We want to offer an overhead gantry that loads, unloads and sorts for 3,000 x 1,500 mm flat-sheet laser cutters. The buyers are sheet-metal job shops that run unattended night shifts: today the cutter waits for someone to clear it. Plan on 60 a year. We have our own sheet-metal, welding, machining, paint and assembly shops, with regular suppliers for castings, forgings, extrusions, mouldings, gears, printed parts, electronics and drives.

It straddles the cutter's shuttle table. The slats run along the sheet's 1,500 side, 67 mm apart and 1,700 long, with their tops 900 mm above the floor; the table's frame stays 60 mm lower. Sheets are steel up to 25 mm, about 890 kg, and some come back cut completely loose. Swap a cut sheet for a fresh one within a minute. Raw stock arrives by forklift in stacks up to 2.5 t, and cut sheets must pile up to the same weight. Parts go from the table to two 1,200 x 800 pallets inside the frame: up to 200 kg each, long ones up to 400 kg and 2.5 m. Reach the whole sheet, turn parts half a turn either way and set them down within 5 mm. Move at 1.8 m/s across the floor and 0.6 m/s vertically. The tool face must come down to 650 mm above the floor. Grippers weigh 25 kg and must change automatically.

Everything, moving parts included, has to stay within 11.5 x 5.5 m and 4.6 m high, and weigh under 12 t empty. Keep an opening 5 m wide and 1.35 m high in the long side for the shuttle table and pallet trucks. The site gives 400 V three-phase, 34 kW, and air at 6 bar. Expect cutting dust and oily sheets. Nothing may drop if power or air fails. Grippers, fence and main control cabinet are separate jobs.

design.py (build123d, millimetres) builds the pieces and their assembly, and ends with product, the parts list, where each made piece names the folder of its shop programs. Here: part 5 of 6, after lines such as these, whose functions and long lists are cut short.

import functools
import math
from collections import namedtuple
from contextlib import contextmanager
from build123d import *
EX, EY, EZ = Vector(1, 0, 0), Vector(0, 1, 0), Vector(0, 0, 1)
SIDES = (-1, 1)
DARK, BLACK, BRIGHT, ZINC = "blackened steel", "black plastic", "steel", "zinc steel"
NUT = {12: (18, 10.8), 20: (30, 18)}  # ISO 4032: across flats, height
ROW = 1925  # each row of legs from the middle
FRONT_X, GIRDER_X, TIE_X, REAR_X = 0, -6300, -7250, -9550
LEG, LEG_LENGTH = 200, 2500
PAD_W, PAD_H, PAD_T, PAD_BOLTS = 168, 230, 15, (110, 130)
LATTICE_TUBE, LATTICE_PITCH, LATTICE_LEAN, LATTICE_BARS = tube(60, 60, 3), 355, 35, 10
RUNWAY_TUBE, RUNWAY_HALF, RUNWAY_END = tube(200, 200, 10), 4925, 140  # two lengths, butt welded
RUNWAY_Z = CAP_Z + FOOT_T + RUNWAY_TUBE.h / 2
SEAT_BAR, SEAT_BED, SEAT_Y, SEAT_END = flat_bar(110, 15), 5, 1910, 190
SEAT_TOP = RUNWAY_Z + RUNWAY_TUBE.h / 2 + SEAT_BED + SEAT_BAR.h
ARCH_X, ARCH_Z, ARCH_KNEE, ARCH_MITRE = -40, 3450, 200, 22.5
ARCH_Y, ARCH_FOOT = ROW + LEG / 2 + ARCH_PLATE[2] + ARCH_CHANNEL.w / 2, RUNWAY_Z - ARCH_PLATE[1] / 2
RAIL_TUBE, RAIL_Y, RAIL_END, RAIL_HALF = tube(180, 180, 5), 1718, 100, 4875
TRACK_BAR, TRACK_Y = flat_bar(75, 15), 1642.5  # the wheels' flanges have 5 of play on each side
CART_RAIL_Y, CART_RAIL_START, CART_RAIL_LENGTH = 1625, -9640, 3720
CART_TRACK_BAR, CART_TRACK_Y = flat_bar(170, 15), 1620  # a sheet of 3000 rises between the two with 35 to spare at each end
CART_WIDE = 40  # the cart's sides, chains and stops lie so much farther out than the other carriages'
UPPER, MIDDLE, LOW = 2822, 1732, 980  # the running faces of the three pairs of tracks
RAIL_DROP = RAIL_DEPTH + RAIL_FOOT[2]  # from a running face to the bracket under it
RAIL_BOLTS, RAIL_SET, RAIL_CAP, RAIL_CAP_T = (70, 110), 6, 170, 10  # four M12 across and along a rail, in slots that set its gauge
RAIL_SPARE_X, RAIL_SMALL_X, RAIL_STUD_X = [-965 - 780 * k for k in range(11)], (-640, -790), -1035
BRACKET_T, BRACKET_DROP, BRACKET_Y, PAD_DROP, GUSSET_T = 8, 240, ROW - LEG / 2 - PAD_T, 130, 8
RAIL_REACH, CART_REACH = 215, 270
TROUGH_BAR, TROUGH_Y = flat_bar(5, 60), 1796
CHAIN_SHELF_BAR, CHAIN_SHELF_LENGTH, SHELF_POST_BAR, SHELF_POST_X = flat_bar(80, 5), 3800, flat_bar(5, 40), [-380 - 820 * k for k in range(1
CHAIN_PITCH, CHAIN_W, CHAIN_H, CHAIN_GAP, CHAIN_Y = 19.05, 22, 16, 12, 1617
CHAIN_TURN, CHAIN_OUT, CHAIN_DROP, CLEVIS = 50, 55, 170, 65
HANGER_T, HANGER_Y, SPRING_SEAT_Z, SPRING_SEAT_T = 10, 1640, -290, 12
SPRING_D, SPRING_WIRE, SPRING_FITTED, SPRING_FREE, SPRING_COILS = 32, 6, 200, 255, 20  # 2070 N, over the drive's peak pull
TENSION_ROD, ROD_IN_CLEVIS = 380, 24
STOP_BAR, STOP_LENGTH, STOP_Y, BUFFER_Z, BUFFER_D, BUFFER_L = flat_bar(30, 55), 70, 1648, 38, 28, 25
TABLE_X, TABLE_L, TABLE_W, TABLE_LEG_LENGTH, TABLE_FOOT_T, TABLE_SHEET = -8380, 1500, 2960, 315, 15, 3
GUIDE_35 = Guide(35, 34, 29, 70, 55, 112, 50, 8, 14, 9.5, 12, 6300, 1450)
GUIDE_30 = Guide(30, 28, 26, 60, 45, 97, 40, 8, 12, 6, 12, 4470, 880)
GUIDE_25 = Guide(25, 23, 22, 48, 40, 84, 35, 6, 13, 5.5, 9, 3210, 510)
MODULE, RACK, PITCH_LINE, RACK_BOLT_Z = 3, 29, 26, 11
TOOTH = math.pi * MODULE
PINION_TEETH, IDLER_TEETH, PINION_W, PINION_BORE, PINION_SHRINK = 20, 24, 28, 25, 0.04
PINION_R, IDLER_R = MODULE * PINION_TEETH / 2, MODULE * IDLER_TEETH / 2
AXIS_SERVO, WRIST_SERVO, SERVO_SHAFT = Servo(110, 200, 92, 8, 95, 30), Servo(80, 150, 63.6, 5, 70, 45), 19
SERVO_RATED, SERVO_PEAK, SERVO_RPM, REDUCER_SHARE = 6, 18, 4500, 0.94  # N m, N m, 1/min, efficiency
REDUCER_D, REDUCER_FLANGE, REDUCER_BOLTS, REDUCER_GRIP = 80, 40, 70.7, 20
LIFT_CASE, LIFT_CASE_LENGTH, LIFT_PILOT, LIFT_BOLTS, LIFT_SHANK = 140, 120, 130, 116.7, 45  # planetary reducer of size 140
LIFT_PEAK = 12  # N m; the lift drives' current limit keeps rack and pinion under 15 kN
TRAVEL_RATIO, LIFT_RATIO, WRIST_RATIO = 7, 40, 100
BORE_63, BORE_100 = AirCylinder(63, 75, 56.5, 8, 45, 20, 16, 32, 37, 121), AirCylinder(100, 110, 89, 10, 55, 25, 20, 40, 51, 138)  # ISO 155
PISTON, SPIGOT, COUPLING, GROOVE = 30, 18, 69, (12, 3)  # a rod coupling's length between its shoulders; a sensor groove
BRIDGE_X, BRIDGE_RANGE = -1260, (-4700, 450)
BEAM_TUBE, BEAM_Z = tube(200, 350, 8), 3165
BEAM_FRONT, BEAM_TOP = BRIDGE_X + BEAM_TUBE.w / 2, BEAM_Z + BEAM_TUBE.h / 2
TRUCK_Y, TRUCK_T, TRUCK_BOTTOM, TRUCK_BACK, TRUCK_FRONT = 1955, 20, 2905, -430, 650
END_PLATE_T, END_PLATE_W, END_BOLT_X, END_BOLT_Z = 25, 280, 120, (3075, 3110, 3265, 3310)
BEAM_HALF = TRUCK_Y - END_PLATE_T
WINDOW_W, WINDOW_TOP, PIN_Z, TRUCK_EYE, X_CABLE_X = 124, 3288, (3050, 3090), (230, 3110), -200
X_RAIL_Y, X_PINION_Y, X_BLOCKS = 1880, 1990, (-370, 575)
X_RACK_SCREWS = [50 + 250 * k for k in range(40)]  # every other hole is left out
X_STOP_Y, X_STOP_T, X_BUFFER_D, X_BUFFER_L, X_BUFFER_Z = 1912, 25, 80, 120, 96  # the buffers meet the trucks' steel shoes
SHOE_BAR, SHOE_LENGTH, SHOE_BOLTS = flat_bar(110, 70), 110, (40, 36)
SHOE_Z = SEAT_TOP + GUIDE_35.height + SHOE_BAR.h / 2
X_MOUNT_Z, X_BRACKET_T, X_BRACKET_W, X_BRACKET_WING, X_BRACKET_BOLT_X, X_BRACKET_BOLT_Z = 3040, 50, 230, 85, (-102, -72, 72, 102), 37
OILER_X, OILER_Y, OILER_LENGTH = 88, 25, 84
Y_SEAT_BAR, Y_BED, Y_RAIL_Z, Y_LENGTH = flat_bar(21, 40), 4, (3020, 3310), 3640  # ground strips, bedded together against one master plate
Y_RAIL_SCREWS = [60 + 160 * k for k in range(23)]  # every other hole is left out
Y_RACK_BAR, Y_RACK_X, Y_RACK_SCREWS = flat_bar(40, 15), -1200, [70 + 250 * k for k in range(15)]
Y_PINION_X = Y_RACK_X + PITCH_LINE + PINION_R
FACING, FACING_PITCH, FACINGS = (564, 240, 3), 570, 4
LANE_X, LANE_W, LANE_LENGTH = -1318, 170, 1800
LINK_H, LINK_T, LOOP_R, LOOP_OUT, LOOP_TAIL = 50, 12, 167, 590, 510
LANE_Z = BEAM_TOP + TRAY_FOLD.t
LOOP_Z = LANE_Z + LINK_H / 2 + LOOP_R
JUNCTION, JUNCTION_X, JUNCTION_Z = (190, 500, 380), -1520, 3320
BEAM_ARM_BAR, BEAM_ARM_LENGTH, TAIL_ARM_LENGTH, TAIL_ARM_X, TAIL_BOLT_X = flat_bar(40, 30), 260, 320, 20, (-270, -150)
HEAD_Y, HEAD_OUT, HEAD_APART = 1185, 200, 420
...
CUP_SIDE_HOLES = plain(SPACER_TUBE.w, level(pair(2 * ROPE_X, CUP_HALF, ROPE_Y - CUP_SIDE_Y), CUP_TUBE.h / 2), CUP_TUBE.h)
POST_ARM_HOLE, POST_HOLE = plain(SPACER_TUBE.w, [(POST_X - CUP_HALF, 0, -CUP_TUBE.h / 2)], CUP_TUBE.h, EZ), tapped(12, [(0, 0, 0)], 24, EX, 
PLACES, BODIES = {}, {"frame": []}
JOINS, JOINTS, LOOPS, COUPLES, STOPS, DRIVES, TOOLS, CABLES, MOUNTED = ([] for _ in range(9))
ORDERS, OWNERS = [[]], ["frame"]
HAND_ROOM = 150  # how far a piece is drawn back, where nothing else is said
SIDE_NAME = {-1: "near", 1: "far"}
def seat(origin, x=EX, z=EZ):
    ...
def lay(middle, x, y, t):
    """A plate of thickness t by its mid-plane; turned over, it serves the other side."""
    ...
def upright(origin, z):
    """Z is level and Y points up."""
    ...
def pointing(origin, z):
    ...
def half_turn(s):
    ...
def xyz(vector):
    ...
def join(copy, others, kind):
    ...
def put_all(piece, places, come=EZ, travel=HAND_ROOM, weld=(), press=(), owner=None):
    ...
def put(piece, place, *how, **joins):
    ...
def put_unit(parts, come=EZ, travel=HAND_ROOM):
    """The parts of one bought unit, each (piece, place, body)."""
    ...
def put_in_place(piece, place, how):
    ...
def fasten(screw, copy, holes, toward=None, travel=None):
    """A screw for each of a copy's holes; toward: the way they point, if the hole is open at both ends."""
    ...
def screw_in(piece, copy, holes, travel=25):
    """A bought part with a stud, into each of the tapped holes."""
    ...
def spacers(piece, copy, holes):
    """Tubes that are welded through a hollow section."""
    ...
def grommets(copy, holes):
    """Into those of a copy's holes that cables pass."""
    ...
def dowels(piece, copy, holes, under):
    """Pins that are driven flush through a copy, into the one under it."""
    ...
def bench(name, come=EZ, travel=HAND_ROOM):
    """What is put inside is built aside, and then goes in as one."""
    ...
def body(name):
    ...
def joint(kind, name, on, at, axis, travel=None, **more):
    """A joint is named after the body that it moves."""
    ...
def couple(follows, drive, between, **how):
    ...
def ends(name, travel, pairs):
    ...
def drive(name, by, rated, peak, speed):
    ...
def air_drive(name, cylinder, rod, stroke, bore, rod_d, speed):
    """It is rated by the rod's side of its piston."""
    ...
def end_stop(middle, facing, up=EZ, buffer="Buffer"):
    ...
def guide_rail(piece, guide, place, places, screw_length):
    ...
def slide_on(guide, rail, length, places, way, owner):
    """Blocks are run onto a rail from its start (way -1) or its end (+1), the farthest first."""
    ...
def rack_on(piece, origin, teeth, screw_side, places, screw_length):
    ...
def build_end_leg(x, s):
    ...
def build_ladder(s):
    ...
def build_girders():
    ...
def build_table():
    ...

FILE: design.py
def bracket(x, s, track):
    kind, reach = ("Cart", CART_REACH) if track == LOW else ("Rail", RAIL_REACH)
    with bench(f"{kind.lower()} bracket {len(PLACES.get(kind + ' bracket', ())) + 1}", EY * -s, 40):
        angle = put(f"{kind} bracket", seat((x, s * BRACKET_Y, track - RAIL_DROP), EY * -s, -EZ))
        put_all(f"{kind} gusset", [angle.place * lay((BRACKET_T, t * (PAD_W / 2 - GUSSET_T), BRACKET_T), EX, EZ, GUSSET_T) for t in SIDES], EY * -s, reach,
                weld=angle)
    fasten(cap_screw(12, 20), angle, BRACKET_PAD_HOLES, travel=reach + 30)
    return angle


def build_chain_shelf(troughs):
    posts = {x: put("Shelf post", seat((x, -TROUGH_Y, TROUGH_TOP), EZ, EX), weld=next(t for t in troughs if t.place.position.X < x)) for x in SHELF_POST_X}
    for kind, start in zip(("Front", "Rear"), CHAIN_SHELF_STARTS):
        put(f"{kind} chain shelf", Pos(start, -CHAIN_SHELF_Y, CHAIN_SHELF_TOP - CHAIN_SHELF_BAR.h / 2),
            weld=[post for x, post in posts.items() if 0 < x - start < CHAIN_SHELF_LENGTH])


def build_rail(s, track):
    """A rail with its track, its chain and the chain's tensioner; it gives the track's bars, the chain and the two buffers."""
    low = track == LOW
    way, end, rail_y, track_y = (-1, CART_RAIL_START, CART_RAIL_Y, CART_TRACK_Y) if low else (1, RAIL_END, RAIL_Y, TRACK_Y)
    lengths = [("Cart", CART_RAIL_START)] if low else list(zip(("Front", "Rear"), RAIL_STARTS))
    legs, wide = ((TIE_X, REAR_X), CART_WIDE) if low else ((FRONT_X, GIRDER_X, TIE_X, REAR_X), 0)
    brackets = [bracket(x, s, track) for x in legs]
    chain_y, hanger_y, stop_y = (s * (y + wide) for y in (CHAIN_Y, HANGER_Y, STOP_Y))
    tube_z, inward = track - TRACK_BAR.h - RAIL_TUBE.h / 2, EY * -s
    with bench(f"{SIDE_NAME[s]} rail at {track}", EZ, 40):
        tubes, bars, troughs = [], [], []
        for kind, start in lengths:
            tubes.append(put(f"{kind} rail", Pos(start, s * rail_y, tube_z), -EX, weld=tubes[-1:]))
            bars.append(put(f"{kind} track", seat((start, s * track_y, track - TRACK_BAR.h / 2), EX, EZ * s), weld=tubes[-1]))
            if track == MIDDLE and s < 0:
                troughs.append(put("Trough side", Pos(start, -TROUGH_Y, TROUGH_TOP - TROUGH_BAR.h / 2), weld=tubes[-1]))
        if troughs:
            build_chain_shelf(troughs)
        for x in legs:
            put("Rail foot", Pos(x, s * rail_y, track - RAIL_DROP), -EZ, weld=next(tube for tube in tubes if tube.place.position.X < x))
        if low:
            put("Rail cap", upright((end + CART_RAIL_LENGTH, s * rail_y, tube_z), EX), EX, weld=tubes[0])
        if low and s < 0:
            put("Cart tray", seat((CART_DUCT_X, -rail_y - RAIL_TUBE.w / 2, CART_RUN_Z - DUCT_H / 2 - CART_TRAY_FOLD.t), -EY), -EY, weld=tubes[0])
        cap = put("Rail cap", upright((end, s * rail_y, tube_z), EX * way), EX * way, weld=tubes[0])
        hanger = put("Hanger", lay((end + way * RAIL_CAP_T, hanger_y, track), EX * way, EZ, HANGER_T), EX * way, weld=cap)
        rod_x, face_y = end + way * (RAIL_CAP_T + ROD_X), hanger_y - s * HANGER_T / 2
        put("Spring seat", seat((rod_x, face_y, track + SPRING_SEAT_Z - SPRING_SEAT_T), EX * -s), inward, weld=hanger)
    for angle in brackets:
        fasten(flange_screw(12, 20), angle, CART_BRACKET_HOLES if low else RAIL_BRACKET_HOLES, travel=BRACKET_DROP + 20)
    if track == MIDDLE:  # the loader's reference mark
        mark = put("End washer", pointing((RAIL_STUD_X, s * (rail_y - RAIL_TUBE.w / 2), tube_z), inward), inward, 30)
        fasten(cap_screw(12, 20), mark, WASHER_HOLE)
    chain = put("Cart chain" if low else "Track chain", seat((CART_CHAIN_START if low else CHAIN_START, chain_y, track), EX * way), EZ, 260)
    fasten(cap_screw(10, 25), chain, CHAIN_ANCHOR)
    roller = put("Chain roller", pointing((end + way * CHAIN_OUT, face_y, track - ROLLER_R), inward), inward)
    fasten(cap_screw(10, 40), roller, ROLLER_HOLE)
    rod = Pos(rod_x, chain_y, track)
    put("Tension rod", rod * Pos(0, 0, ROD_IN_CLEVIS - CHAIN_DROP - CLEVIS), -EZ, 110)
    z = SPRING_SEAT_Z - SPRING_SEAT_T
    for piece, height in (("Tension spring", SPRING_FITTED), ("End washer", END_WASHER[1]), ("Nut M12", NUT[12][1]), ("Nut M12", NUT[12][1])):
        z -= height
        put(piece, rod * Pos(0, 0, z), -EZ, z + height + CHAIN_DROP + CLEVIS + TENSION_ROD)
    stops = {LOW: CART_STOPS, MIDDLE: LOADER_STOPS, UPPER: UNLOADER_STOPS}[track]
    return bars, chain, [end_stop((x, stop_y, track), EX * -t, buffer="Large buffer") for t, x in zip(SIDES, stops)]  # on the track, not beside it


def build_runway(s, caps):
    """The seats are laid in resin and jacked true once the runway stands; the tall legs give sideways, and so take up what is left between the two rails."""
    with bench(f"{SIDE_NAME[s]} runway"):
        tubes = []
        for kind, start in zip(("Front", "Rear"), RUNWAY_STARTS):
            tubes.append(put(f"{kind} runway", Pos(start, s * ROW, RUNWAY_Z), -EX, weld=tubes[-1:]))
    for cap, holes in caps:
        fasten(cap_screw(10, 30), cap, holes, EZ)
    bed = put_in_place("Runway bed", seat((0, s * SEAT_Y, SEAT_TOP - SEAT_BAR.h - SEAT_BED / 2), EX, EZ * s), "poured")
    join(bed, tubes, "glue")
    for kind, start in zip(("Front", "Rear"), SEAT_STARTS):
        strip = put(f"{kind} seat", seat((start, s * SEAT_Y, SEAT_TOP - SEAT_BAR.h / 2), EX, EZ * s))
        join(strip, bed, "glue")
        fasten(flange_screw(8, 30), strip, seat_screw_holes(start), -EZ)
    rail = guide_rail("X rail", GUIDE_35, Pos(X_START, s * X_RAIL_Y, SEAT_TOP), X_RAIL_PLACES, 30)
    rack = rack_on("X rack", (SEAT_END if s > 0 else X_START, s * X_RACK_Y, SEAT_TOP + RACK / 2), EY * s, EZ, X_RACK_SCREWS, 30)
    slide_on(GUIDE_35, rail, 2 * RUNWAY_HALF, [BRIDGE_X + x - X_START for x in X_BLOCKS], 1, "bridge")
    buffers = []
    for t, x in zip(SIDES, X_STOPS):
        stop = put("Bridge stop", lay((x, s * X_STOP_Y, SEAT_TOP), EX * t, EZ, X_STOP_T))
        fasten(cap_screw(12, 60), stop, X_STOP_HOLES)
        buffers += screw_in("Bridge buffer", stop, X_BUFFER_HOLE)
    return rack, buffers


def build_arch():
    corners = [Vector(0, y, z) for y, z in ((-ARCH_Y, ARCH_FOOT), (-ARCH_Y, ARCH_Z - ARCH_KNEE), (ARCH_KNEE - ARCH_Y, ARCH_Z),
                                            (ARCH_Y - ARCH_KNEE, ARCH_Z), (ARCH_Y, ARCH_Z - ARCH_KNEE), (ARCH_Y, ARCH_FOOT))]
    with bench("arch", EZ, 300):
        halves = {1: [], -1: []}
        for s, half in halves.items():
            for k, piece in enumerate(("Rising arch post", "Arch knee", "Arch bar", "Arch knee", "Falling arch post")):
                place = Pos(ARCH_X, 0, 0) * half_turn(s) * seat(corners[k], corners[k + 1] - corners[k], EX)
                half.append(put(piece, place, EX * s, weld=half[-1:] + (halves[1][4 - k:5 - k] if s < 0 else [])))
        plates = [put("Arch plate", upright((ARCH_X, s * (ROW + LEG / 2), RUNWAY_Z), EY * s), EY * -s, weld=[halves[-s][0], halves[s][-1]]) for s in SIDES]
    for end in plates:
        fasten(cap_screw(10, 20), end, ARCH_PLATE_HOLES)


# ---- The three carriages
def cross_pin(shaft, hub, z):
    put("Cross pin", pointing(hub.at(0, 0, z) - EZ * 30, EZ), EZ, 70, press=[shaft, hub])


def hub_on(piece, shaft, half, y, way, pin_z=None):
    """A sprocket or drum is run on from the shaft's nearer end, and pinned or clamped; way: where its Z points."""
    s = 1 if y > 0 else -1
    hub = put(piece, seat(shaft.at(half + y, 0, 0), EZ, EY * way), EY * s, half - abs(y) + 50)
    if pin_z:
        cross_pin(shaft, hub, pin_z)
    else:
        join(hub, shaft, "clamp")
    return hub


def flange_bearing(shaft, carriage, place, come, travel=HAND_ROOM):
    housing, ring = put_unit([("Flange bearing", place, carriage), ("Flange bearing ring", place)], come, travel)
    join(ring, shaft, "press")  # a slip fit that the ring's locking collar holds
    return housing


def build_shaft(name, carriage, origin, piece, x, come, motor=None, wide=0):
    """A cross shaft with all that it carries goes into the frame's slots; it gives the gearmotor's two parts, the sprockets and the drums."""
    travel = motor == "Travel"
    half, centre = (TRAVEL_HALF + wide, origin + Vector(x, 0, TRAVEL_Z)) if travel else (HOIST_HALF, origin + Vector(x, 0, HOIST_Z))
    gearmotor, sprockets, drums, bearings = None, [], [], []
    with bench(name, come, 320), body(name):
        shaft = put(piece, seat(centre - EY * half, EY))
        if motor:
            place = seat(centre + EY * WEB_Y, EX * (-1 if x > 0 else 1), EY)
            gearmotor = put_unit([(f"{motor} gearmotor", place, carriage), (f"{motor} hollow shaft", place)], -EY, half + WEB_Y + 260)
            if travel:
                cross_pin(shaft, gearmotor[1], GEARBOX_PIN)
            else:
                join(gearmotor[1], shaft, "clamp")
        else:  # a third bearing takes the chain's pull
            bearings.append((flange_bearing(shaft, carriage, seat(centre + EY * (WEB_Y - WEB_T), EX, -EY), -EY, half + WEB_Y + 50), WEB_T))
        if not travel:
            sprockets.append(hub_on("Hoist sprocket", shaft, half, HOIST_CHAIN_Y, -1))
            drums = [hub_on("Drum", shaft, half, s * DRUM_Y, s, DRUM_HUB / 2) for s in SIDES]
        for s in SIDES:
            bearings.append((flange_bearing(shaft, carriage, seat(centre + EY * s * (INSIDE + wide), EX if travel else EZ, EY * -s), EY * s), SIDE_T))
    for housing, wall in bearings:
        fasten(cap_screw(12, wall + 15), housing, [h._replace(at=h.at - EZ * wall) for h in FLANGE_HOLES])
    if travel:
        with body(name):
            sprockets = [hub_on("Travel sprocket", shaft, half, s * (CHAIN_Y + wide), s, SPROCKET_PIN) for s in SIDES]
    if gearmotor:
        screw, holes = (cap_screw(10, 25), GEARBOX_HOLES) if travel else (cap_screw(12, 30), HOIST_BOX_HOLES)
        fasten(screw, gearmotor[0], [h._replace(at=h.at - EZ * WEB_T) for h in holes])
    return gearmotor, sprockets, drums


def build_wheel(name, carriage, axle, track):
    place, out = axle.place, axle.way(EZ)
    with bench(name, out, 110):
        wheel = put("Wheel", place, owner=name)
        for t, z in zip(SIDES, BEARING_Z):
            if t > 0:
                put("Bearing sleeve", place * Pos(0, 0, z - SLEEVE_LENGTH), out, 50)
            inner, outer = put_unit([("Bearing inner ring", place * Pos(0, 0, z)), ("Bearing outer ring", place * Pos(0, 0, z), name)], out * t, 30)
            join(outer, wheel, "press")
            join(inner, axle, "press")
    washer = put("End washer", place * Pos(0, 0, BEARING_Z[1] + BEARING_W), out, 20)
    put(cap_screw(12, 25), washer.place * Pos(0, 0, END_WASHER[1]), [out * 40, -EZ * 2 * HAND_ROOM])
    joint("hinge", name, carriage, place.position, EY)
    couple(name, carriage, (wheel, track), friction=True)


def build_guard(name, face, s):
    with bench(name, EY * s):
        guard = put("Wheel guard", upright(face + EY * s * GUARD_OUT, EY * -s))
        put("Guard roof", guard.place * seat((0, GUARD_FOLD.width / 2, 0), -EX, EY), weld=guard)
    fasten(cap_screw(8, 12), guard, GUARD_HOLES)
    return guard


def side_plates(piece, origin, beams, wheels, wide=0, facing=1):
    """It gives the two plates and their axles, which point outward (+1) or inward."""
    middle = SIDE_Y + wide - SIDE_T / 2
    plates = {s: put(piece, lay(origin + EY * s * middle, EX, EZ, SIDE_T), EY * s, weld=beams) for s in SIDES}
    places = {s: [upright(origin + Vector(t * wheels, s * (middle + facing * SIDE_T / 2), WHEEL_R), EY * s * facing) for t in SIDES] for s in SIDES}
    return plates[-1], plates[1], {s: put_all("Axle", places[s], EY * s * facing, 30, weld=plates[s]) for s in SIDES}


def joists(piece, origin, x, deck, beams):
    put_all(piece, [Pos(origin + Vector(x, y, deck - JOIST_TUBE.h / 2)) for y in JOIST_Y], weld=beams)


def web_place(origin):
    return lay(origin + EY * (WEB_Y - WEB_T / 2), EX, EZ, WEB_T)


def build_travel_drive(name, origin, rails, shaft_x, come, travel, wide=0):
    gearmotor, sprockets, _ = build_shaft(f"{name} travel shaft", name, origin, "Cart shaft" if wide else "Travel shaft", shaft_x, come, "Travel", wide)
    joint("slide", name, "frame", origin, EX, travel, lifts_off=True)
    joint("hinge", f"{name} travel shaft", name, origin + Vector(shaft_x, 0, TRAVEL_Z), EY)
    couple(f"{name} travel shaft", name, (sprockets[0], rails[-1][1]), ratio=math.degrees(1 / TRAVEL_R), unit=True)
    drive(name, gearmotor, TRAVEL_TORQUE / TRAVEL_R * 1000, 1.5 * TRAVEL_TORQUE / TRAVEL_R * 1000, TRAVEL_RPM * math.pi / 30 * TRAVEL_R)
    return gearmotor[0]


def build_running_gear(name, origin, rails, axles, guards_x, travel, wide=0):
    guards = {}
    for s in SIDES:
        for axle, end in zip(axles[s], ("rear", "front")):
            track = next(bar for bar in rails[s][0] if bar.place.position.X < axle.place.position.X)
            build_wheel(f"{name} {SIDE_NAME[s]} {end} wheel", name, axle, track)
        guards[s] = [build_guard(f"{name} {SIDE_NAME[s]} guard {k + 1}", origin + Vector(x, s * (SIDE_Y + wide), GUARD_Z), s) for k, x in enumerate(guards_x)]
    ends(name, travel, zip((guards[-1][0], guards[-1][-1]), rails[-1][2]))


def turns_for(lift):
    return math.floor(math.degrees(lift / ROPE_R))


def build_hoist(name, origin, come, lifted, lift, **more):
    """Two shafts, tied by a chain, wind the four ropes of the frame that hangs below."""
    driving, driven = f"{name} hoist", f"{name} second shaft"
    gearmotor, (first,), drums = build_shaft(driving, name, origin, "Driving shaft", HOIST_X[0], come, "Hoist")
    _, (second,), _ = build_shaft(driven, name, origin, "Driven shaft", HOIST_X[1], come)
    joint("hinge", driving, name, origin + Vector(HOIST_X[0], 0, HOIST_Z), EY, (0, turns_for(lift)), **more)
    joint("hinge", driven, name, origin + Vector(HOIST_X[1], 0, HOIST_Z), EY)
    joint("cord", lifted, name, origin + Vector(-ROPE_X, -ROPE_Y, HOIST_Z), -EZ, (0, lift))
    COUPLES.append({"follows": lifted, "drive": driving, "ratio": math.radians(ROPE_R), "drum": drums[0]})
    drive(driving, gearmotor, HOIST_TORQUE, 1.5 * HOIST_TORQUE, HOIST_RPM * 6)
    chain = put_in_place("Hoist chain", upright(origin + Vector(sum(HOIST_X) / 2, HOIST_CHAIN_Y, HOIST_Z), -EY), "wound")
    couple(driven, driving, (second, first), belt=chain)
    return gearmotor[0]


def rope_ends(piece, carriage, lifted, origin, beams, holes):
    """A nut levels each corner and a second locks it. The turns of rope on the drums, two more than the lift takes, are left out"""
    for beam in beams:
        eyes = put_all(piece, [Pos(beam.at(h.at)) for h in holes], EZ, holes[0].depth + ROPE_NUTS + 10)
        for k in (1, 2):
            put_all("Nut M12", [Pos(beam.at(h.at) - EZ * (h.depth + k * NUT[12][1])) for h in holes], -EZ, 50)
        for eye in eyes:
            top = eye.at(0, 0, ROPE_END)
            CABLES.append({"d": ROPE, "finish": BRIGHT,
                           "through": [[carriage, xyz((top.X, top.Y, origin.Z + HOIST_Z)), xyz(-EZ)], [lifted, xyz(top), xyz(-EZ)]]})


def valves_on(piece, beam, section, length, holes):
    island = put(piece, beam.place * seat((length / 2, 0, section.h / 2), -EY))
    fasten(cap_screw(6, 12), beam, [h for h in holes if h.kind == "clear"], travel=section.h + 15)
    return island


def lay_decks(origin, z):
    for y in DECK_Y:
        fasten(button_screw(5, 10), put("Deck", Pos(origin + Vector(0, y, z))), DECK_HOLES)


def arm_fittings(arm, chain, place):
    put(chain, place, -EY)
    fasten(cap_screw(8, 25), arm, ARM_CHAIN_HOLES, -EZ)
    box = put("Terminal box", Pos(arm.at(*ARM_BOX, ARM_T / 2) + EZ * ARM_T / 2))
    fasten(cap_screw(6, 16), arm, ARM_BOX_HOLES, EZ)
    return box


def build_cart(rails):
    origin = Vector(CART_X, 0, LOW)
    with bench("cart", EZ, 300), body("cart"):
        web = put("Cart web", web_place(origin))
        beams = [put("Cart beam", Pos(origin) * half_turn(s) * seat((CART_BEAM_X, -INSIDE - CART_WIDE, CART_DECK - CROSS_TUBE.h / 2), EY), EX * s, weld=web)
                 for s in SIDES]
        near, _, axles = side_plates("Cart side", origin, beams, CART_WHEELS, CART_WIDE, -1)
        joists("Cart joist", origin, -CART_JOIST / 2, CART_DECK, beams)
        arm = put("Cart arm", seat((CART_X + CART_ARM_X, -SIDE_Y - CART_WIDE, CART_TAIL_Z - DUCT_H / 2), -EY, -EZ), -EY, weld=near)
        put("Cart lip", upright(origin + EX * CART_HALF, EX), EX, weld=beams[1])
        grommets(near, CART_SIDE_HOLES)
        grommets(web, CART_WEB_HOLES)
        motor = build_travel_drive("cart", origin, rails, CART_SHAFT_X, -EZ, CART_RANGE, CART_WIDE)
        build_running_gear("cart", origin, rails, axles, [CART_SHAFT_X], CART_RANGE, CART_WIDE)
        put("Cart chain loop", Pos(CART_X, -CART_DUCT_Y, 0), -EY)
        fasten(cap_screw(8, 25), arm, CART_ARM_HOLES)
        lay_decks(origin, CART_DECK)
    return motor


def build_peeler(bracket):
    """It bends a corner up, so that air gets under the top sheet."""
    top = bracket.place * Pos(0, 0, PEEL_T)
    cylinder, rod = put_unit([("Peel cylinder", top), ("Peel rod", top * Pos(0, 0, -PEEL_ROD_OUT), "peel cup")])
    fasten(cap_screw(6, 20), bracket, PEEL_SCREW_HOLES, EZ)
    with body("peel cup"):
        screw_in("Peel cup", rod, PEEL_ROD_HOLE)
    joint("slide", "peel cup", "cup frame", top.position, EZ, (0, PEEL_STROKE))
    air_drive("peel cup", cylinder, rod, PEEL_STROKE, PEEL_BORE, PEEL_ROD, 100)

def build_cup_frame(origin):
    middle = Pos(LOADER_X, 0, CUP_FRAME_Z)
    with bench("cup frame", -EZ, 450), body("cup frame"):
        near = put("Cup frame side", middle * half_turn(-1) * Pos(-CUP_HALF, CUP_SIDE_Y, 0))
        beams = put_all("Cup beam", [middle * seat((x, -CUP_BEAM_LENGTH / 2, 0), EY) for x in CUP_X], EY, weld=near)
        far = put("Cup frame side", middle * Pos(-CUP_HALF, CUP_SIDE_Y, 0), EY, weld=beams)
        for side in (near, far):
            spacers("Cup frame spacer", side, CUP_SIDE_HOLES)
        for beam in beams:
            spacers("Cup boss", beam, CUP_BOSS_SEATS)
        brackets = put_all("Peel bracket", [middle * Pos(CUP_X[0] - PEEL_OUT, s * PEEL_Y, CUP_TUBE.r - CUP_TUBE.h / 2) for s in SIDES], -EX, weld=beams[0])
        for arm in put_all("Post arm", [middle * Pos(CUP_HALF, s * POST_Y, 0) for s in SIDES], EX, weld=beams[-1]):
            spacers("Cup frame spacer", arm, POST_ARM_HOLE)
            post = put("Centring post", seat(arm.at(POST_X - CUP_HALF, 0, CUP_TUBE.h / 2), EZ, EX))
            put("Post tip", Pos(post.at(POST_LENGTH - POST_TIP, 0, 0)), weld=post)
            fasten(cap_screw(12, 100), arm, POST_ARM_HOLE)
        spots = [(x, y) for x in CUP_X for y in CUP_Y]
        cups = put_all("Suction cup", [middle * seat((*spot, -CUP_TUBE.h / 2), EX, -EZ) for spot in spots], -EZ, CUP_STEM + 10)
        for piece, last in (("Hose tee", False), ("Hose elbow", True)):
            put_all(piece, [middle * seat((x, y, CUP_TUBE.h / 2), EY * math.copysign(1, y)) for x, y in spots if (abs(y) == CUP_Y[-1]) == last], EZ, 20)
        island = valves_on("Vacuum unit", beams[1], CUP_TUBE, CUP_BEAM_LENGTH, CUP_VALVE_HOLES)
        fasten(cap_screw(6, 12), put("Vacuum tank", middle * Pos(CUP_X[1] + VACUUM_TANK_AT[0], VACUUM_TANK_AT[1], CUP_TUBE.h / 2)), VACUUM_TANK_HOLES)
        put("Sheet sensor", brackets[0].place * Rot(180, 0, 0), -EZ, 40)
        put("Nut M12", brackets[0].place * Pos(0, 0, PEEL_T), EZ, 30)
        build_peeler(brackets[1])
        rope_ends("Cup rope end", "loader", "cup frame", origin, (near, far), CUP_SIDE_HOLES)
    TOOLS.append({"on": beams[1], "at": [LOADER_X, 0, cups[0].at(0, 0, CUP_H).Z], "payload_kg": SHEET_KG})
    return island


OVER_THE_TABLE = {"cart": CART_RANGE[1], "loader": TABLE_X - LOADER_X}


def build_loader(rails):
    origin = Vector(LOADER_X, 0, MIDDLE)
    with bench("loader", EZ, 300), body("loader"):
        web = put("Loader web", web_place(origin))
        rear = put("Loader rear beam", seat(origin + Vector(LOADER_REAR, -INSIDE, LOADER_DECK - CROSS_TUBE.h / 2), EY), -EX, weld=web)
        front = put("Loader front beam", upright(origin + Vector(LOADER_FRONT, -INSIDE, LOADER_DECK - LOADER_CHANNEL.w / 2), EX), EX, weld=web)
        near, _, axles = side_plates("Loader side", origin, [rear, front], LOADER_WHEELS)
        joists("Loader joist", origin, LOADER_FRONT - LOADER_JOIST, LOADER_DECK, [rear, front])
        rib_x = (POCKET + LOADER_FRONT + LOADER_CHANNEL.h) / 2
        put_all("Loader rib", [lay(origin + Vector(rib_x, y, LOADER_DECK - LOADER_CHANNEL.w / 2), EX, EZ, LIP_T) for y in RIB_Y], EX, weld=front)
        for s in SIDES:
            guides = put_all("Post guide", [Pos(origin + Vector(0, s * POST_Y, z)) for z in POST_GUIDE_Z], EX, weld=front)
            put("Post sleeve", seat(origin + Vector(POST_X, s * POST_Y, POST_GUIDE_Z[0] + POST_GUIDE_T), EZ, EX), EX, weld=guides)
        put("Loader lip", upright(origin + EX * (LOADER_FRONT + LOADER_CHANNEL.h), EX), EX, weld=front)
        post = put("Arm post", lay(origin - EY * (SIDE_Y + SIDE_T / 2), EX, EZ, SIDE_T), -EY, weld=near)
        arm = put("Chain arm", seat((LOADER_X, 0, LOADER_TAIL_Z + DUCT_H / 2 + ARM_T), EX, -EZ), -EY, weld=post)
        grommets(near, LOADER_SIDE_HOLES)
        grommets(web, LOADER_WEB_HOLES)
        motor = build_travel_drive("loader", origin, rails, 0, -EZ, LOADER_RANGE)
        hoist = build_hoist("loader", origin, -EZ, "cup frame", LOADER_LIFT, after=OVER_THE_TABLE)
        build_running_gear("loader", origin, rails, axles, [-LOADER_WHEELS, LOADER_WHEELS], LOADER_RANGE)
        box = arm_fittings(arm, "Loader chain loop", Pos(LOADER_X, -DUCT_Y, 0))
        lay_decks(origin, LOADER_DECK)
        island = build_cup_frame(origin)
    return box, motor, hoist, island


def build_comb(s):
    name, turned, out = f"{'front' if s > 0 else 'rear'} comb", Pos(UNLOADER_X, 0, 0) * half_turn(s), EX * s
    place = turned * seat((STRIPPER_X, *CYLINDER_AT), EZ, -EX)
    reach = BORE_100.neck + FORK_STROKE
    with bench(f"{name} stripper", -EZ, 260):
        stripper = put("Stripper", turned * upright((STRIPPER_X, 0, 0), EX))
        put_all("Bush", [turned * pointing((STRIPPER_X, y, BUSH_Z), -EX) for y in TINE_Y], -out, 30, press=stripper)
        switches = [("Cylinder switch", place * seat((0, BORE_100.square / 2 - GROOVE[1], z), EZ, EY)) for z in SWITCH_Z]
        cylinder, rod, *_ = put_unit([("Fork cylinder", place), ("Fork cylinder rod", place * Pos(0, 0, -reach), name), *switches], -out, reach + 70)
        fasten(cap_screw(10, 25), stripper, STRIPPER_CYLINDER_HOLES)
    fasten(cap_screw(8, 20), stripper, STRIPPER_SCREW_HOLES)
    for t in SIDES:
        rail = guide_rail("Fork rail", GUIDE_25, turned * seat((FORK_RAIL_X, t * (FORK_TUBE_Y + FORK_TUBE.w / 2), FORK_RAIL_Z), EX, EY * t), FORK_RAIL_SCREWS, 20)
        slide_on(GUIDE_25, rail, FORK_HALF - FORK_RAIL_X, [x - FORK_RAIL_X for x in FORK_BLOCK_X], 1, name)
    with body(name):
        put("Fork cylinder coupling", place * Pos(0, 0, -reach - COUPLING), out, 60)
        with bench(name, out, 450):
            beam = put("Comb beam", turned * seat((COMB_X, -COMB_HALF, COMB_Z), EY))
            put("Comb lug", turned * upright((COMB_X - COMB_TUBE.w / 2 - COMB_LUG_T, 0, 0), EX), -out, weld=beam)
            put_all("Tine", [turned * lay((TINE_ROOT, y, TINE_Z), -EX, -EZ, 0) for y in TINE_Y], -out, 80, weld=beam)
            cheeks = [put("Comb end", turned * lay((0, t * (COMB_HALF + COMB_END_T / 2), 0), EX, EZ, COMB_END_T), EY * s * t, weld=beam) for t in SIDES]
        for t, cheek in zip(SIDES, cheeks):
            put("Comb shim", turned * lay((0, t * (COMB_HALF - COMB_SHIM / 2), 0), EX, EZ, COMB_SHIM), EZ, 80)
            fasten(cap_screw(6, 25), cheek, COMB_END_HOLES, EY * -s * t)
    joint("slide", name, "fork frame", beam.at(COMB_HALF, 0, 0), -out, (0, FORK_STROKE))
    air_drive(name, cylinder, rod, FORK_STROKE, BORE_100.bore, BORE_100.rod, FORK_SPEED)
    return cylinder


# Each knee has its upper pivot at the origin, and folds toward +X.
KNEES = {"near": seat((UNLOADER_X + SIDE_LINK_X, -FORK_TUBE_Y, LINK_Z), EY), "far": seat((UNLOADER_X + SIDE_LINK_X, FORK_TUBE_Y, LINK_Z), -EY),
         "rear": seat((UNLOADER_X - FORK_TIE_X, REAR_LINK_Y, LINK_Z), -EX)}
KNEE_AT, FOOT_AT = Vector(KNEE_OUT, 0, -KNEE_DROP), Vector(0, 0, -2 * KNEE_DROP)


def lugs(piece, pivot, come, weld):
    return put_all(piece, [pivot * lay((0, t * (LUG_GAP + LUG_T) / 2, 0), EX, EZ, LUG_T) for t in SIDES], come, weld=weld)


def build_link(frame, eyes):
    """A tube along X, with a bushed eye at each of the places."""
    along, across = Plane(frame).x_dir, Plane(frame).y_dir
    link = put("Link", frame * Pos(LINK_EYE.w / 2, 0, 0))
    blocks = [put("Link eye", frame * seat((x, -LINK_EYE_LENGTH / 2, 0), EY), along * (1 if x else -1), weld=link) for x in eyes]
    if len(eyes) == 1:
        head = put("Link head", frame * seat((LINK_EYE.w / 2 + LINK_LENGTH + LINK_HEAD.w / 2, -LUG_GAP / 2, 0), EY), along, weld=link)
        link = lugs("Knee lug", frame * Pos(KNEE_AT), along, head)
    for x, eye in zip(eyes, blocks):
        for t in SIDES:
            put("Bush", frame * pointing((x, t * LINK_EYE_LENGTH / 2, 0), EY * t), across * t, 30, press=eye)
    return link


def build_knee(side, hangers, feet):
    frame, upper, lower = KNEES[side], f"{side} upper link", f"{side} lower link"
    along, across = Plane(frame).x_dir, Plane(frame).y_dir
    way = 1 if across.X + across.Y > 0 else -1
    pin = lambda at, held, owner: put("Link pin", frame * pointing(at - EY * LINK_PIN_LENGTH / 2, EY), across * way, LINK_PIN_LENGTH + 5, press=held, owner=owner)
    way_in = [along * (LINK_REACH + HAND_ROOM)] if side == "rear" else [along * HAND_ROOM, -EZ * 600]
    with bench(upper, way_in), body(upper):
        cheeks = build_link(frame, [0])
    pin(Vector(), hangers, "unloader")
    with bench(lower, way_in), body(lower):
        build_link(frame * seat(FOOT_AT, KNEE_AT - FOOT_AT, (KNEE_AT - FOOT_AT).cross(EY)), [0, LINK_REACH])
    pin(KNEE_AT, cheeks, upper)
    pin(FOOT_AT, feet, "fork frame")
    joint("hinge", upper, "unloader", frame.position, across)
    joint("hinge", lower, upper, (frame * Pos(KNEE_AT)).position, across)
    LOOPS.append({"between": [lower, "fork frame"], "at": xyz((frame * Pos(FOOT_AT)).position), "axis": xyz(across)})


def build_fork_frame(origin, hangers):
    middle = Pos(UNLOADER_X, 0, 0)
    with bench("fork frame", -EZ), body("fork frame"):
        near = put("Fork beam", middle * half_turn(-1) * Pos(-FORK_HALF, FORK_TUBE_Y, FORK_TUBE_Z))
        ties = put_all("Fork tie", [middle * half_turn(s) * seat((FORK_TIE_X, -FORK_TIE_LENGTH / 2, FORK_TIE_Z), EY) for s in SIDES], EY, weld=near)
        beams = near, put("Fork beam", middle * Pos(-FORK_HALF, FORK_TUBE_Y, FORK_TUBE_Z), EY, weld=ties)
        for beam in beams:
            spacers("Fork beam spacer", beam, FORK_ROPE_HOLES)
        feet = [lugs("Foot lug", frame * Pos(FOOT_AT), EZ, on) for frame, on in zip(KNEES.values(), (*beams, ties[0]))]
        island = valves_on("Valve island", ties[0], FORK_TIE_TUBE, FORK_TIE_LENGTH, FORK_VALVE_HOLES)
        rope_ends("Fork rope end", "unloader", "fork frame", origin, beams, FORK_ROPE_HOLES)
        cylinders = [build_comb(s) for s in SIDES]
    for knee in zip(KNEES, hangers, feet):
        build_knee(*knee)
    TOOLS.append({"on": ties[0], "at": [UNLOADER_X, 0, TINE_Z + TINE_BAR.w / 2], "payload_kg": SHEET_KG})
    return island, cylinders


def build_unloader(rails):
    origin = Vector(UNLOADER_X, 0, UPPER)
    with bench("unloader", EZ, 600), body("unloader"):
        web = put("Unloader web", web_place(origin))
        beams = put_all("Unloader beam", [seat(origin + Vector(s * UNLOADER_BEAM_X, -INSIDE, UNLOADER_BEAM_Z), EY) for s in SIDES], -EZ, weld=web)
        near, far, axles = side_plates("Unloader side", origin, beams, UNLOADER_WHEELS)
        ties = put_all("Unloader tie", [seat(origin + Vector(UNLOADER_TIE_X, -INSIDE, z), EY) for z in UNLOADER_TIE_Z], EX, weld=[near, far])
        put_all("Tie post", [seat(origin + Vector(UNLOADER_TIE_X, y, UNLOADER_TIE_Z[0] + LATTICE_TUBE.h / 2), EZ, EX) for y in TIE_POST_Y], EX, weld=ties)
        put("Unloader crest", upright(origin + Vector(CREST_X, CREST_Y, UNLOADER_BEAM_TOP), EX), weld=beams[0])
        put_all("Tank bearer", [Pos(origin + Vector(-UNLOADER_BEAM_X, AIR_TANK_AT[1] + s * TANK_FEET / 2, UNLOADER_BEAM_TOP + JOIST_TUBE.h / 2)) for s in SIDES],
                weld=beams)
        hangers = [lugs(piece, frame, Plane(frame).x_dir, on) for piece, frame, on in zip(("Side lug", "Side lug", "Rear lug"), KNEES.values(), (near, far, beams[0]))]
        arm = put("Chain arm", Pos(UNLOADER_X, 0, UNLOADER_TAIL_Z + DUCT_H / 2) * half_turn(-1), -EY, weld=near)
        tank = put("Air tank", Pos(origin + Vector(*AIR_TANK_AT, UNLOADER_BEAM_TOP + JOIST_TUBE.h)))
        fasten(cap_screw(6, 12), tank, AIR_TANK_HOLES)
        motor = build_travel_drive("unloader", origin, rails, 0, EZ, UNLOADER_RANGE)
        hoist = build_hoist("unloader", origin, EZ, "fork frame", UNLOADER_LIFT)
        build_running_gear("unloader", origin, rails, axles, [-UNLOADER_WHEELS, UNLOADER_WHEELS], UNLOADER_RANGE)
        box = arm_fittings(arm, "Unloader chain loop", Pos(UNLOADER_X, -DUCT_Y, 0))
        island, cylinders = build_fork_frame(origin, hangers)
    return box, motor, hoist, tank, island, cylinders


# ---- Bridge and heads
def in_mesh(centre, axis, rack, r):
    """A wheel's place, turned so that one of its teeth stands in the nearest gap of a rack."""
    along, toward = Plane(rack).x_dir, -Plane(rack).z_dir
    run = (centre - rack.position).dot(along)
    angle = (round(run / TOOTH) * TOOTH - run) / r
    return seat(centre, toward * math.cos(angle) + along * math.sin(angle), axis)


def build_servo_drive(name, axis, servo, mount, rack):
    """A reducer with its pinion is screwed to its seat; then the servo's keyed shaft slides in. It gives the servo, its rotor and the pinion."""
    up, lift = Plane(mount).z_dir, axis == "Z"
    nose, top = (LIFT_NOSE, mount * Pos(0, 0, LIFT_CASE_LENGTH)) if lift else (REDUCERS[axis][1][1], mount)
    phase = in_mesh(mount.position, up, rack, PINION_R)
    with bench(f"{name} drive", up, nose + 20):
        reducer, hub, shaft, *_ = put_unit([(f"{axis} reducer", mount), (f"{axis} reducer input", top, f"{name} rotor"),
                                            (f"{axis} reducer output", phase, f"{name} pinion")] + [("Z reducer adapter", top)] * lift)
        with body(f"{name} pinion"):
            pinion = put("Lift pinion" if lift else "Pinion", phase * Pos(0, 0, -nose), -up, 80, press=() if lift else shaft)
            if lift:
                fasten(cap_screw(*DRAW_SCREW), pinion, LIFT_PINION_HOLE)
    screw, holes = (cap_screw(10, 40), LIFT_MOUNT) if lift else (cap_screw(8, REDUCER_GRIP + 15), REDUCER_MOUNT)
    fasten(screw, reducer, holes, travel=LIFT_CASE_LENGTH * lift + REDUCER_FLANGE + 20)
    on_top = top * Pos(0, 0, REDUCER_FLANGE)
    case, rotor = put_unit([(servo, on_top), ("Servo rotor", on_top, f"{name} rotor")], up, 50)
    fasten(cap_screw(8, 25), case, servo_holes(AXIS_SERVO))
    for part in ("pinion", "rotor"):
        joint("hinge", f"{name} {part}", OWNERS[-1], mount.position, up)
    couple(f"{name} rotor", f"{name} pinion", (hub, shaft), ratio=LIFT_RATIO if lift else TRAVEL_RATIO, unit=True)
    return case, rotor, pinion


def rolls_on(name, slide, wheel, rack, along, r, riding=True):
    """Couples a wheel to the slide that carries it along a rack, or that carries the rack past it."""
    sense = rack.way(EZ).cross(along).dot(wheel.way(EZ)) * (1 if riding else -1)
    couple(name, slide, (wheel, rack), ratio=round(sense) * math.degrees(1 / r), unit=True)
    return round(sense)


def servo_rating(name, by, ratio, motors=1, peak=SERVO_PEAK):
    force = motors * ratio * REDUCER_SHARE / PINION_R * 1000
    drive(name, by, SERVO_RATED * force, peak * force, SERVO_RPM / ratio * math.pi / 30 * PINION_R)


def build_truck(s, rack):
    name, out = f"{SIDE_NAME[s]} truck", EY * s
    truck = put("Truck", lay((BRIDGE_X, s * (TRUCK_Y + TRUCK_T / 2), 0), EX, EZ, TRUCK_T), out)
    fasten(cap_screw(12, 40), truck, TRUCK_END_HOLES, -out)
    shoes = put_all("Truck shoe", [Pos(BRIDGE_X + x, 0, SHOE_Z) * half_turn(s) * Pos(-SHOE_LENGTH / 2, SHOE_Y, 0) for x in X_BLOCKS], -EZ)
    fasten(cap_screw(10, 40), truck, TRUCK_SHOE_HOLES, -out)
    screw_in("Truck buffer", truck, TRUCK_PIN_HOLES)  # for a neighbour on the runway; the travel itself ends at the buffers on the seat
    put(f"Grommet {RAM_HOLE}", pointing((BRIDGE_X + X_CABLE_X, s * TRUCK_Y, X_PLUG_Z), -out), -out, 30, press=truck)
    put_all("Mesh shim", [upright((BRIDGE_X + t * MESH_SHIM_X, s * (TRUCK_Y + TRUCK_T), X_MOUNT_Z - X_BRACKET_T), out) for t in SIDES], out, 30)
    centre = Vector(BRIDGE_X, s * X_PINION_Y, X_MOUNT_Z)
    with bench(f"{name} drive on its bracket", out, 200):
        seat_of = put("Drive bracket", seat(centre - EZ * X_BRACKET_T, EX * s))
        case, rotor, pinion = build_servo_drive(name, "X", "Travel servo", seat(centre, -EX), rack.place)
        oilers = screw_in("Rack oiler", seat_of, OILER_HOLES)
    fasten(cap_screw(8, 100), seat_of, X_BRACKET_TRUCK_HOLES)
    for oiler in oilers:  # a tube takes the grease to the rack's teeth
        tip, z = oiler.at(0, 0, OILER_LENGTH), SEAT_TOP + RACK / 2
        route(GREASE_TUBE, "bridge", [tip, (tip.X, tip.Y, z), (tip.X, s * (X_RACK_Y + RACK + 2), z)], finish="white plastic")
    rolls_on(f"{name} pinion", "bridge", pinion, rack, EX, PINION_R)
    return shoes, (case, rotor)


def beam_arm(piece, beam, y, z):
    return put(piece, seat((BRIDGE_X - BEAM_TUBE.w / 2, y, z), -EX), -EX, weld=beam)


def build_bridge(runways):
    rail_x = BEAM_FRONT + Y_BED + Y_SEAT_BAR.w
    with body("bridge"):
        with bench("bridge", EZ, 300):
            beam = put("Beam", seat((BRIDGE_X, -BEAM_HALF, BEAM_Z), EY))
            for s in SIDES:
                put("Beam end plate", lay((BRIDGE_X, s * (BEAM_HALF + END_PLATE_T / 2), 0), EX, EZ, END_PLATE_T), EY * s, weld=beam)
            put_all("Beam facing", [upright((BEAM_FRONT, (k - (FACINGS - 1) / 2) * FACING_PITCH, BEAM_Z), EX) for k in range(FACINGS)], EX, weld=beam)
            put("Rack seat", seat((Y_RACK_X + RACK_BOLT_Z, -Y_LENGTH / 2, BEAM_TOP + Y_RACK_BAR.h / 2), EY), weld=beam)
            box_arms = [beam_arm("Beam arm", beam, s * JUNCTION_BOLTS[1] / 2, JUNCTION_Z - BEAM_ARM_BAR.h / 2) for s in SIDES]
            chain_arm = put("Tail arm", seat((BRIDGE_X + TAIL_ARM_X, DUCT_Y, BRIDGE_TAIL_Z + (DUCT_H + BEAM_ARM_BAR.h) / 2), -EX), -EZ, weld=beam)
            grommets(beam, BEAM_HOLES)
            for z in Y_RAIL_Z:
                bed = put_in_place("Beam bed", seat((BEAM_FRONT + Y_BED, -Y_LENGTH / 2, z), EY), "poured")
                strip = put("Beam seat", seat((rail_x - Y_SEAT_BAR.w / 2, -Y_LENGTH / 2, z), EY), EX)
                join(bed, [beam, strip], "glue")
                fasten(sunk_screw(8, 35), strip, Y_SEAT_SCREW_HOLES)
                rail = guide_rail("Y rail", GUIDE_30, seat((rail_x, -Y_LENGTH / 2, z), EY, EX), Y_RAIL_SCREWS, 30)
                for s in SIDES:
                    slide_on(GUIDE_30, rail, Y_LENGTH, [Y_LENGTH / 2 + s * HEAD_Y + t * Y_BLOCK_V for t in SIDES], s, f"{SIDE_NAME[s]} head")
            rack = rack_on("Y rack", (Y_RACK_X, -Y_LENGTH / 2, BEAM_TOP + Y_RACK_BAR.h + RACK / 2), EX, EZ, Y_RACK_SCREWS, 30)
            buffers = {s: end_stop((BEAM_FRONT, s * Y_STOP_Y, HEAD_STOP_Z), EY * -s, EX) for s in SIDES}
            for s in SIDES:
                put("Chain tray", seat((LANE_X, s * LANE_LENGTH / 2, BEAM_TOP), EX * s))
                fasten(cap_screw(6, 20), put("Head chain run", seat((LANE_X, 0, LANE_Z), EY * s)), LANE_HOLES)
            box = put("Junction box", Pos(JUNCTION_X, 0, JUNCTION_Z))
            for arm in box_arms:
                fasten(cap_screw(8, 40), arm, BEAM_ARM_HOLES, EZ)
            trucks = {s: build_truck(s, runways[s][0]) for s in SIDES}
            put("Bridge chain loop", Pos(BRIDGE_X, DUCT_Y, 0), -EZ)
            fasten(cap_screw(8, 50), chain_arm, TAIL_ARM_HOLES)
        for shoes, _ in trucks.values():
            for shoe in shoes:
                fasten(cap_screw(8, 80), shoe, SHOE_BLOCK_HOLES)
    joint("slide", "bridge", "frame", (BRIDGE_X, 0, SEAT_TOP), EX, BRIDGE_RANGE, after={"unloader": UNLOADER_RANGE[0]})
    ends("bridge", BRIDGE_RANGE, zip(trucks[-1][0], runways[-1][1]))
    servo_rating("bridge", trucks[-1][1], TRAVEL_RATIO, motors=2)  # both trucks' servos drive in step, and the near one is named for the two
    return rack, buffers, box, {s: motor[0] for s, (_, motor) in trucks.items()}

def build_wrist(side, y):
    name, top = f"{side} wrist", Pos(TOOL_X, y, RAM_Z)
    under = top * Pos(0, 0, -WRIST_PLATE_T)
    with bench(name, -EZ, 200):
        base = put("Wrist plate", under)
        reducer, crank, flange = put_unit([("Wrist reducer", under), ("Wrist reducer input", under, f"{name} rotor"), ("Wrist flange", under, name)], -EZ, 30)
        fasten(cap_screw(5, 25), reducer, WRIST_CASE_HOLES)
        case, rotor = put_unit([("Wrist servo", top), ("Wrist rotor", top, f"{name} rotor")], EZ, 60)
        fasten(cap_screw(5, 25), case, servo_holes(WRIST_SERVO))
    fasten(cap_screw(6, 35), base, WRIST_CORNER_HOLES, EZ)
    with body(name):
        with bench(f"{side} tool changer", -EZ, 30):
            changer = put("Tool changer", under * Pos(0, 0, -WRIST_LENGTH))
            put("Tool dowel", under * Pos(*TOOL_DOWEL_AT, -WRIST_LENGTH - 8), EZ, 20, press=changer)
        fasten(cap_screw(8, 35), changer, CHANGER_HOLES)
    joint("hinge", name, f"{side} ram", top.position, EZ, (-WRIST_RANGE, WRIST_RANGE))
    joint("hinge", f"{name} rotor", f"{side} ram", top.position, EZ)
    couple(f"{name} rotor", name, (crank, flange), ratio=-WRIST_RATIO, unit=True)
    drive(name, (case, rotor), 0.75 * WRIST_TORQUE * WRIST_RATIO, 2 * WRIST_TORQUE * WRIST_RATIO, WRIST_RPM * 6 / WRIST_RATIO)
    TOOLS.append({"on": changer, "at": [TOOL_X, y, TOOL_Z], "payload_kg": HEAD_PAYLOAD})
    return case, changer


def build_ram(side, y):
    name = f"{side} ram"
    with bench(name, EX), body(name):
        ram = put("Ram", seat((TOOL_X, y, RAM_Z), EZ, EX))
        for t in SIDES:
            rail = guide_rail("Z rail", GUIDE_25, seat((RAM_BACK, y + t * RAM_RAIL_V, RAM_Z), EZ, -EX), Z_RAIL_SCREWS, 20)
            slide_on(GUIDE_25, rail, Z_RAIL_LENGTH, [z - RAM_Z for z in RAM_BLOCK_Z], -1, f"{side} column")
        rack = put("Doubling rack", seat((RAM_BACK, y, RAM_RACK_Z), EZ, -EX), -EX)
        fasten(cap_screw(8, 25), ram, RAM_RACK_HOLES)
        grommets(ram, RAM_HOLES)
        wrist = build_wrist(side, y)
        fasten(cap_screw(6, 25), put("Ram cap", Pos(TOOL_X, y, RAM_Z + RAM_LENGTH)), RAM_CAP_HOLES)
    return rack, wrist


def column_rack_place(y):
    return seat((COLUMN_BACK - RACK / 2, y + Z_RACK_Y, Z_RACK_Z), EZ, -EY)


def build_column(s, fixed_rack):
    side, y = SIDE_NAME[s], s * HEAD_Y
    name, web = f"{side} column", COLUMN_BACK + COLUMN_WALL
    centre = Vector(IDLER_X, y, IDLER_Z)
    with bench(name, EX, 200), body(name):
        column = put("Column", seat((COLUMN_BACK, y, COLUMN_Z), EZ, EX))
        put("Rack diamond pin", seat((COLUMN_BACK, y + Z_RACK_Y - RACK_BOLT_Z, Z_RACK_Z + Z_RACK_DOWELS[1]), EZ, -EX), -EX, 20, press=column)
        with bench(f"{side} doubling wheel", EX):
            pin = put("Idler pin", pointing(centre - EY * IDLER_PIN_LENGTH / 2, EY))
            with bench(f"{side} wheel on its needles", EY, 70), body(f"{side} doubling wheel"):
                wheel = put("Doubling wheel", seat(centre - EY * PINION_W / 2, EX, EY))
                put("Idler bearing", seat(centre - EY * NEEDLE_W / 2, EX, EY), EY, 40, press=wheel)
            cheeks = [put("Idler block", seat((web + IDLER_BAR.h / 2, y + t * IDLER_BLOCK_V, IDLER_Z - t * IDLER_BLOCK_LENGTH / 2), EZ * t, EX), EY * t, 40,
                          press=pin) for t in SIDES]
        for cheek in cheeks:
            fasten(cap_screw(8, 45), cheek, IDLER_SCREW_HOLES)
            dowels("Idler dowel", cheek, IDLER_DOWEL_HOLE, column)
        grommets(column, COLUMN_INLETS[s])
        put_all("Packer", [seat((web + PACKER_BAR.h / 2, y - PACKER_LENGTH / 2, z), EY, EX) for z in RAM_BLOCK_Z], EX)
        ram_rack, wrist = build_ram(side, y)
        fasten(sunk_screw(6, 55), column, COLUMN_PACKER_HOLES)
        rack = put("Column rack", column_rack_place(y), -EX)
        dowels("Rack dowel", rack, RACK_DOWEL_HOLES[:1], column)  # it sets the rack lengthwise, and the diamond pin sets its line
        fasten(cap_screw(8, 30), rack, rack_side_holes(Z_RACK_SCREWS))
        for t in SIDES:
            rail = guide_rail("Z rail", GUIDE_25, seat((COLUMN_BACK, y + t * Z_RAIL_V, Z_RAIL_Z), EZ, -EX), Z_RAIL_SCREWS, 25)
            slide_on(GUIDE_25, rail, Z_RAIL_LENGTH, [z - Z_RAIL_Z for z in Z_BLOCK_Z], -1, f"{side} head")
        foot = put("Column foot", lay((0, y, COLUMN_Z - COLUMN_FOOT_T / 2), EX, EY * s, COLUMN_FOOT_T), -EZ)
        fasten(cap_screw(6, 35), foot, FOOT_COLUMN_HOLES, EZ)
        put("Balancer coupling", Pos(BALANCER_X, y + s * BALANCER_V, COLUMN_Z), EZ, 40)
        dogs = [end_stop((CARRIAGE_FRONT + LIFT_STOP_X, y - s * COLUMN_CHANNEL.w / 2, z), EZ, EY * -s, buffer=None) for z in DOG_Z]
        with bench(f"{side} column cover", EX, 300):
            cover = put("Column cover" if s < 0 else "Far column cover", upright((COVER_FRONT, y, COVER_MID), -EX))
            put("Column panel", upright((COVER_FRONT + PANEL_PROUD, y, COVER_Z + PANEL_FOLD.width / 2), -EX), EX, weld=cover)
        fasten(button_screw(8, 12), cover, COVER_HOLES)
    joint("slide", name, f"{side} head", (COLUMN_BACK, y, Z_PINION_Z), EZ, COLUMN_RANGE)
    joint("hinge", f"{side} doubling wheel", name, centre, EY)
    joint("slide", f"{side} ram", name, (RAM_BACK, y, IDLER_Z), EZ, COLUMN_RANGE)  # geared to the column, it ends at the column's stops
    sense = rolls_on(f"{side} doubling wheel", name, wheel, fixed_rack, EZ, IDLER_R)
    couple(f"{side} ram", f"{side} doubling wheel", (ram_rack, wheel), ratio=sense * math.radians(IDLER_R), unit=True)
    return rack, dogs, wrist


def cable_clamp(at, facing, spacer, screw_length):
    base = upright(at, facing)
    put(f"Clamp spacer {spacer}", base, facing, 20)
    fasten(cap_screw(6, screw_length), put("Cable clamp", base * Pos(0, 0, spacer), facing, 20), CLAMP_HOLE)


def cheek_fittings(s, cheek):
    out = EY * s
    face = lambda spot: Vector(spot[0], s * (HEAD_Y + CARRIAGE_OUTER + CHEEK_T), spot[1])
    put("Valve island", upright(face(VALVES_AT) - out * CHEEK_T, -out), EX, 250)
    fasten(cap_screw(6, 20), cheek, CHEEK_VALVE_HOLES, -out)
    base = upright(face(BOARD_AT), out)
    put_all(f"Grommet {CABLE_HOLE}", [upright(face(spot) - out * CHEEK_T, -out) for spot in (BOARD_AT, HOSES_AT)], -out, 30, press=cheek)
    put_all("Standoff", [base * Pos(*spot, 0) for spot in BOARD_SPOTS], out, 20)
    board = put("Head board", base * Pos(0, 0, STANDOFF), out, 30)
    fasten(cap_screw(3, 6), board, BOARD_HOLES)
    fasten(cap_screw(4, 12), put("Board cover", base, out, 60), BOARD_COVER_HOLES)
    regulator = put("Regulator", seat(face(REGULATOR_AT), EX, out), out)
    fasten(cap_screw(6, 80), regulator, REGULATOR_HOLES)
    if s > 0:
        screw_in("Gauge", regulator, GAUGE_HOLE)
    cable_clamp(face(CHEEK_CLAMP_AT) - out * CHEEK_T, -out, CHEEK_SPACER, 65)


def build_head(s, y_rack, beam_buffer):
    side, y, out = SIDE_NAME[s], s * HEAD_Y, EY * s
    name, shelf_top = f"{side} head", CARRIAGE_TOP + SHELF_T
    with body(name):
        with bench(name, EX, 450):
            back = put("Carriage plate", lay((CARRIAGE_BACK + CARRIAGE_T / 2, y, 0), out, EZ, CARRIAGE_T))
            with bench(f"{side} shelf"):
                shelf = put("Shelf", lay((0, y, CARRIAGE_TOP + SHELF_T / 2), EX, out, SHELF_T))
                put("Loop bracket", seat((LOOP_SEAT_X, y + s * LOOP_SEAT_V, LOOP_SEAT_Z), -EX, -EZ), weld=shelf)
            fasten(flange_screw(12, 40), shelf, SHELF_SLOTS, -EZ)
            cheek = put("Cheek", lay((0, y + s * (CARRIAGE_OUTER + CHEEK_T / 2), 0), EX, EZ, CHEEK_T), out)
            fasten(cap_screw(8, 25), cheek, CHEEK_SCREW_HOLES, -out)
            put_all("Carriage rib", [lay((CARRIAGE_FRONT, y + s * v, 0), EX, EZ, RIB_T) for v in RIB_V], EX)
            fasten(cap_screw(8, 40), back, CARRIAGE_RIB_HOLES, EX)
            buffers = [end_stop((CARRIAGE_FRONT + LIFT_STOP_X, y + s * (RIB_V[0] + RIB_T / 2), z), EZ * t, out, "Lift buffer") for t, z in zip(SIDES, LIFT_STOP_Z)]
            outer, inner = (end_stop((CARRIAGE_BACK, y + s * t * Y_BLOCK_V, HEAD_STOP_Z), -out, -EX, buffer) for t, buffer in ((1, None), (-1, "Buffer")))
            y_servo, y_rotor, y_pinion = build_servo_drive(name, "Y", "Travel servo", seat((Y_PINION_X, y + s * Y_DRIVE_V, shelf_top), -out), y_rack.place)
            z_servo, z_rotor, z_pinion = build_servo_drive(f"{side} lift", "Z", "Lift servo", seat((CARRIAGE_BACK, y, Z_PINION_Z), EZ, -EX), column_rack_place(y))
            fixed_rack = put("Doubling rack", seat((CARRIAGE_FRONT, y, FIXED_RACK_Z), EZ, EX), EX)
            fasten(cap_screw(8, 40), back, CARRIAGE_RACK_HOLES, EX)
            z_rack, dogs, wrist = build_column(s, fixed_rack)
            fasten(cap_screw(6, 35), back, CARRIAGE_Z_HOLES, EX)
        fasten(cap_screw(8, 35), back, CARRIAGE_Y_HOLES, -EX)
        place = Pos(BALANCER_X, y + s * BALANCER_V, BALANCER_Z)
        with bench(f"{side} balancer", [EZ * 40, EX * 400]):
            put_unit([("Balancer", place), ("Balancer rod", place * Pos(0, 0, -BALANCER_OUT), f"{side} column")])
            fasten(cap_screw(8, 40), put("Balancer seat", place * Pos(0, 0, -BALANCER_SEAT_T), -EZ), BALANCER_SCREW_HOLES, EZ)
        fasten(cap_screw(10, 40), back, CARRIAGE_BALANCER_HOLES, EX)
        cheek_fittings(s, cheek)
        with body(f"{side} column"):
            cable_clamp((COLUMN_CLAMP_AT[0], y + s * COLUMN_CHANNEL.w / 2, COLUMN_CLAMP_AT[1]), out, COLUMN_SPACER, 50)
        fasten(cap_screw(6, 16), put("Head chain loop", seat((LANE_X, y + s * LOOP_OUT, LOOP_Z), out), out, 700), LOOP_HOLES)
    joint("slide", name, "bridge", (CARRIAGE_BACK, y, BEAM_Z), -out, HEAD_RANGE)
    ends(name, HEAD_RANGE[:1], [(outer, beam_buffer)])
    ends(f"{side} column", COLUMN_RANGE[::-1], zip(dogs, buffers))
    rolls_on(f"{name} pinion", name, y_pinion, y_rack, -out, PINION_R)
    rolls_on(f"{side} lift pinion", f"{side} column", z_pinion, z_rack, EZ, PINION_R, riding=False)
    servo_rating(name, (y_servo, y_rotor), TRAVEL_RATIO)
    servo_rating(f"{side} column", (z_servo, z_rotor), LIFT_RATIO, peak=LIFT_PEAK)
    return inner, (y_servo, z_servo, *wrist)


def chain_run(piece, place, holes):
    fasten(sunk_screw(5, 10), put(piece, place, EZ, 80), holes)


def build_machine():
    caps = {s: build_end_leg(FRONT_X, s) + build_ladder(s) + build_end_leg(REAR_X, s) for s in SIDES}
    build_girders()
    probe = build_table()
    connector = put("Connector box", seat((TIE_X - LEG / 2, CONNECTOR_Y - ROW, CONNECTOR_Z), EZ, -EX), -EX)
    fasten(cap_screw(6, 12), connector, CONNECTOR_HOLES)
    rails = {s: build_rail(s, LOW) for s in SIDES}
    chain_run("Cart chain run", Pos(0, -CART_DUCT_Y, CART_RUN_Z), duct_holes(0, CART_DUCT_SCREW_X))
    cart = build_cart(rails)
    rails = {s: build_rail(s, MIDDLE) for s in SIDES}
    fasten(sunk_screw(5, 10), put_in_place("Loader chain run", Pos(0, -DUCT_Y, 0), "threaded"),
           duct_holes(MIDDLE_DUCT_Z) + duct_holes(LOADER_RUN_Z, LOADER_RUN_SCREW_X), travel=140)
    loader = build_loader(rails)
    rails = {s: build_rail(s, UPPER) for s in SIDES}
    for s, fixed_end in zip(SIDES, (UNLOADER_DUCT_SCREW_X, DUCT_SCREW_X)):
        chain_run("Long chain run", Pos(0, s * DUCT_Y, UPPER_DUCT_Z), duct_holes(0, fixed_end))
    unloader = build_unloader(rails)
    y_rack, buffers, junction, x_servos = build_bridge({s: build_runway(s, caps[s]) for s in SIDES})
    heads = {s: build_head(s, y_rack, buffers[s]) for s in SIDES}
    for s in SIDES:
        ends(f"{SIDE_NAME[s]} head", HEAD_RANGE[1:], [(heads[s][0], heads[-s][0])])
    build_arch()
    wire_up(connector, probe, cart, loader, unloader, junction, x_servos, {s: head[1] for s, head in heads.items()})
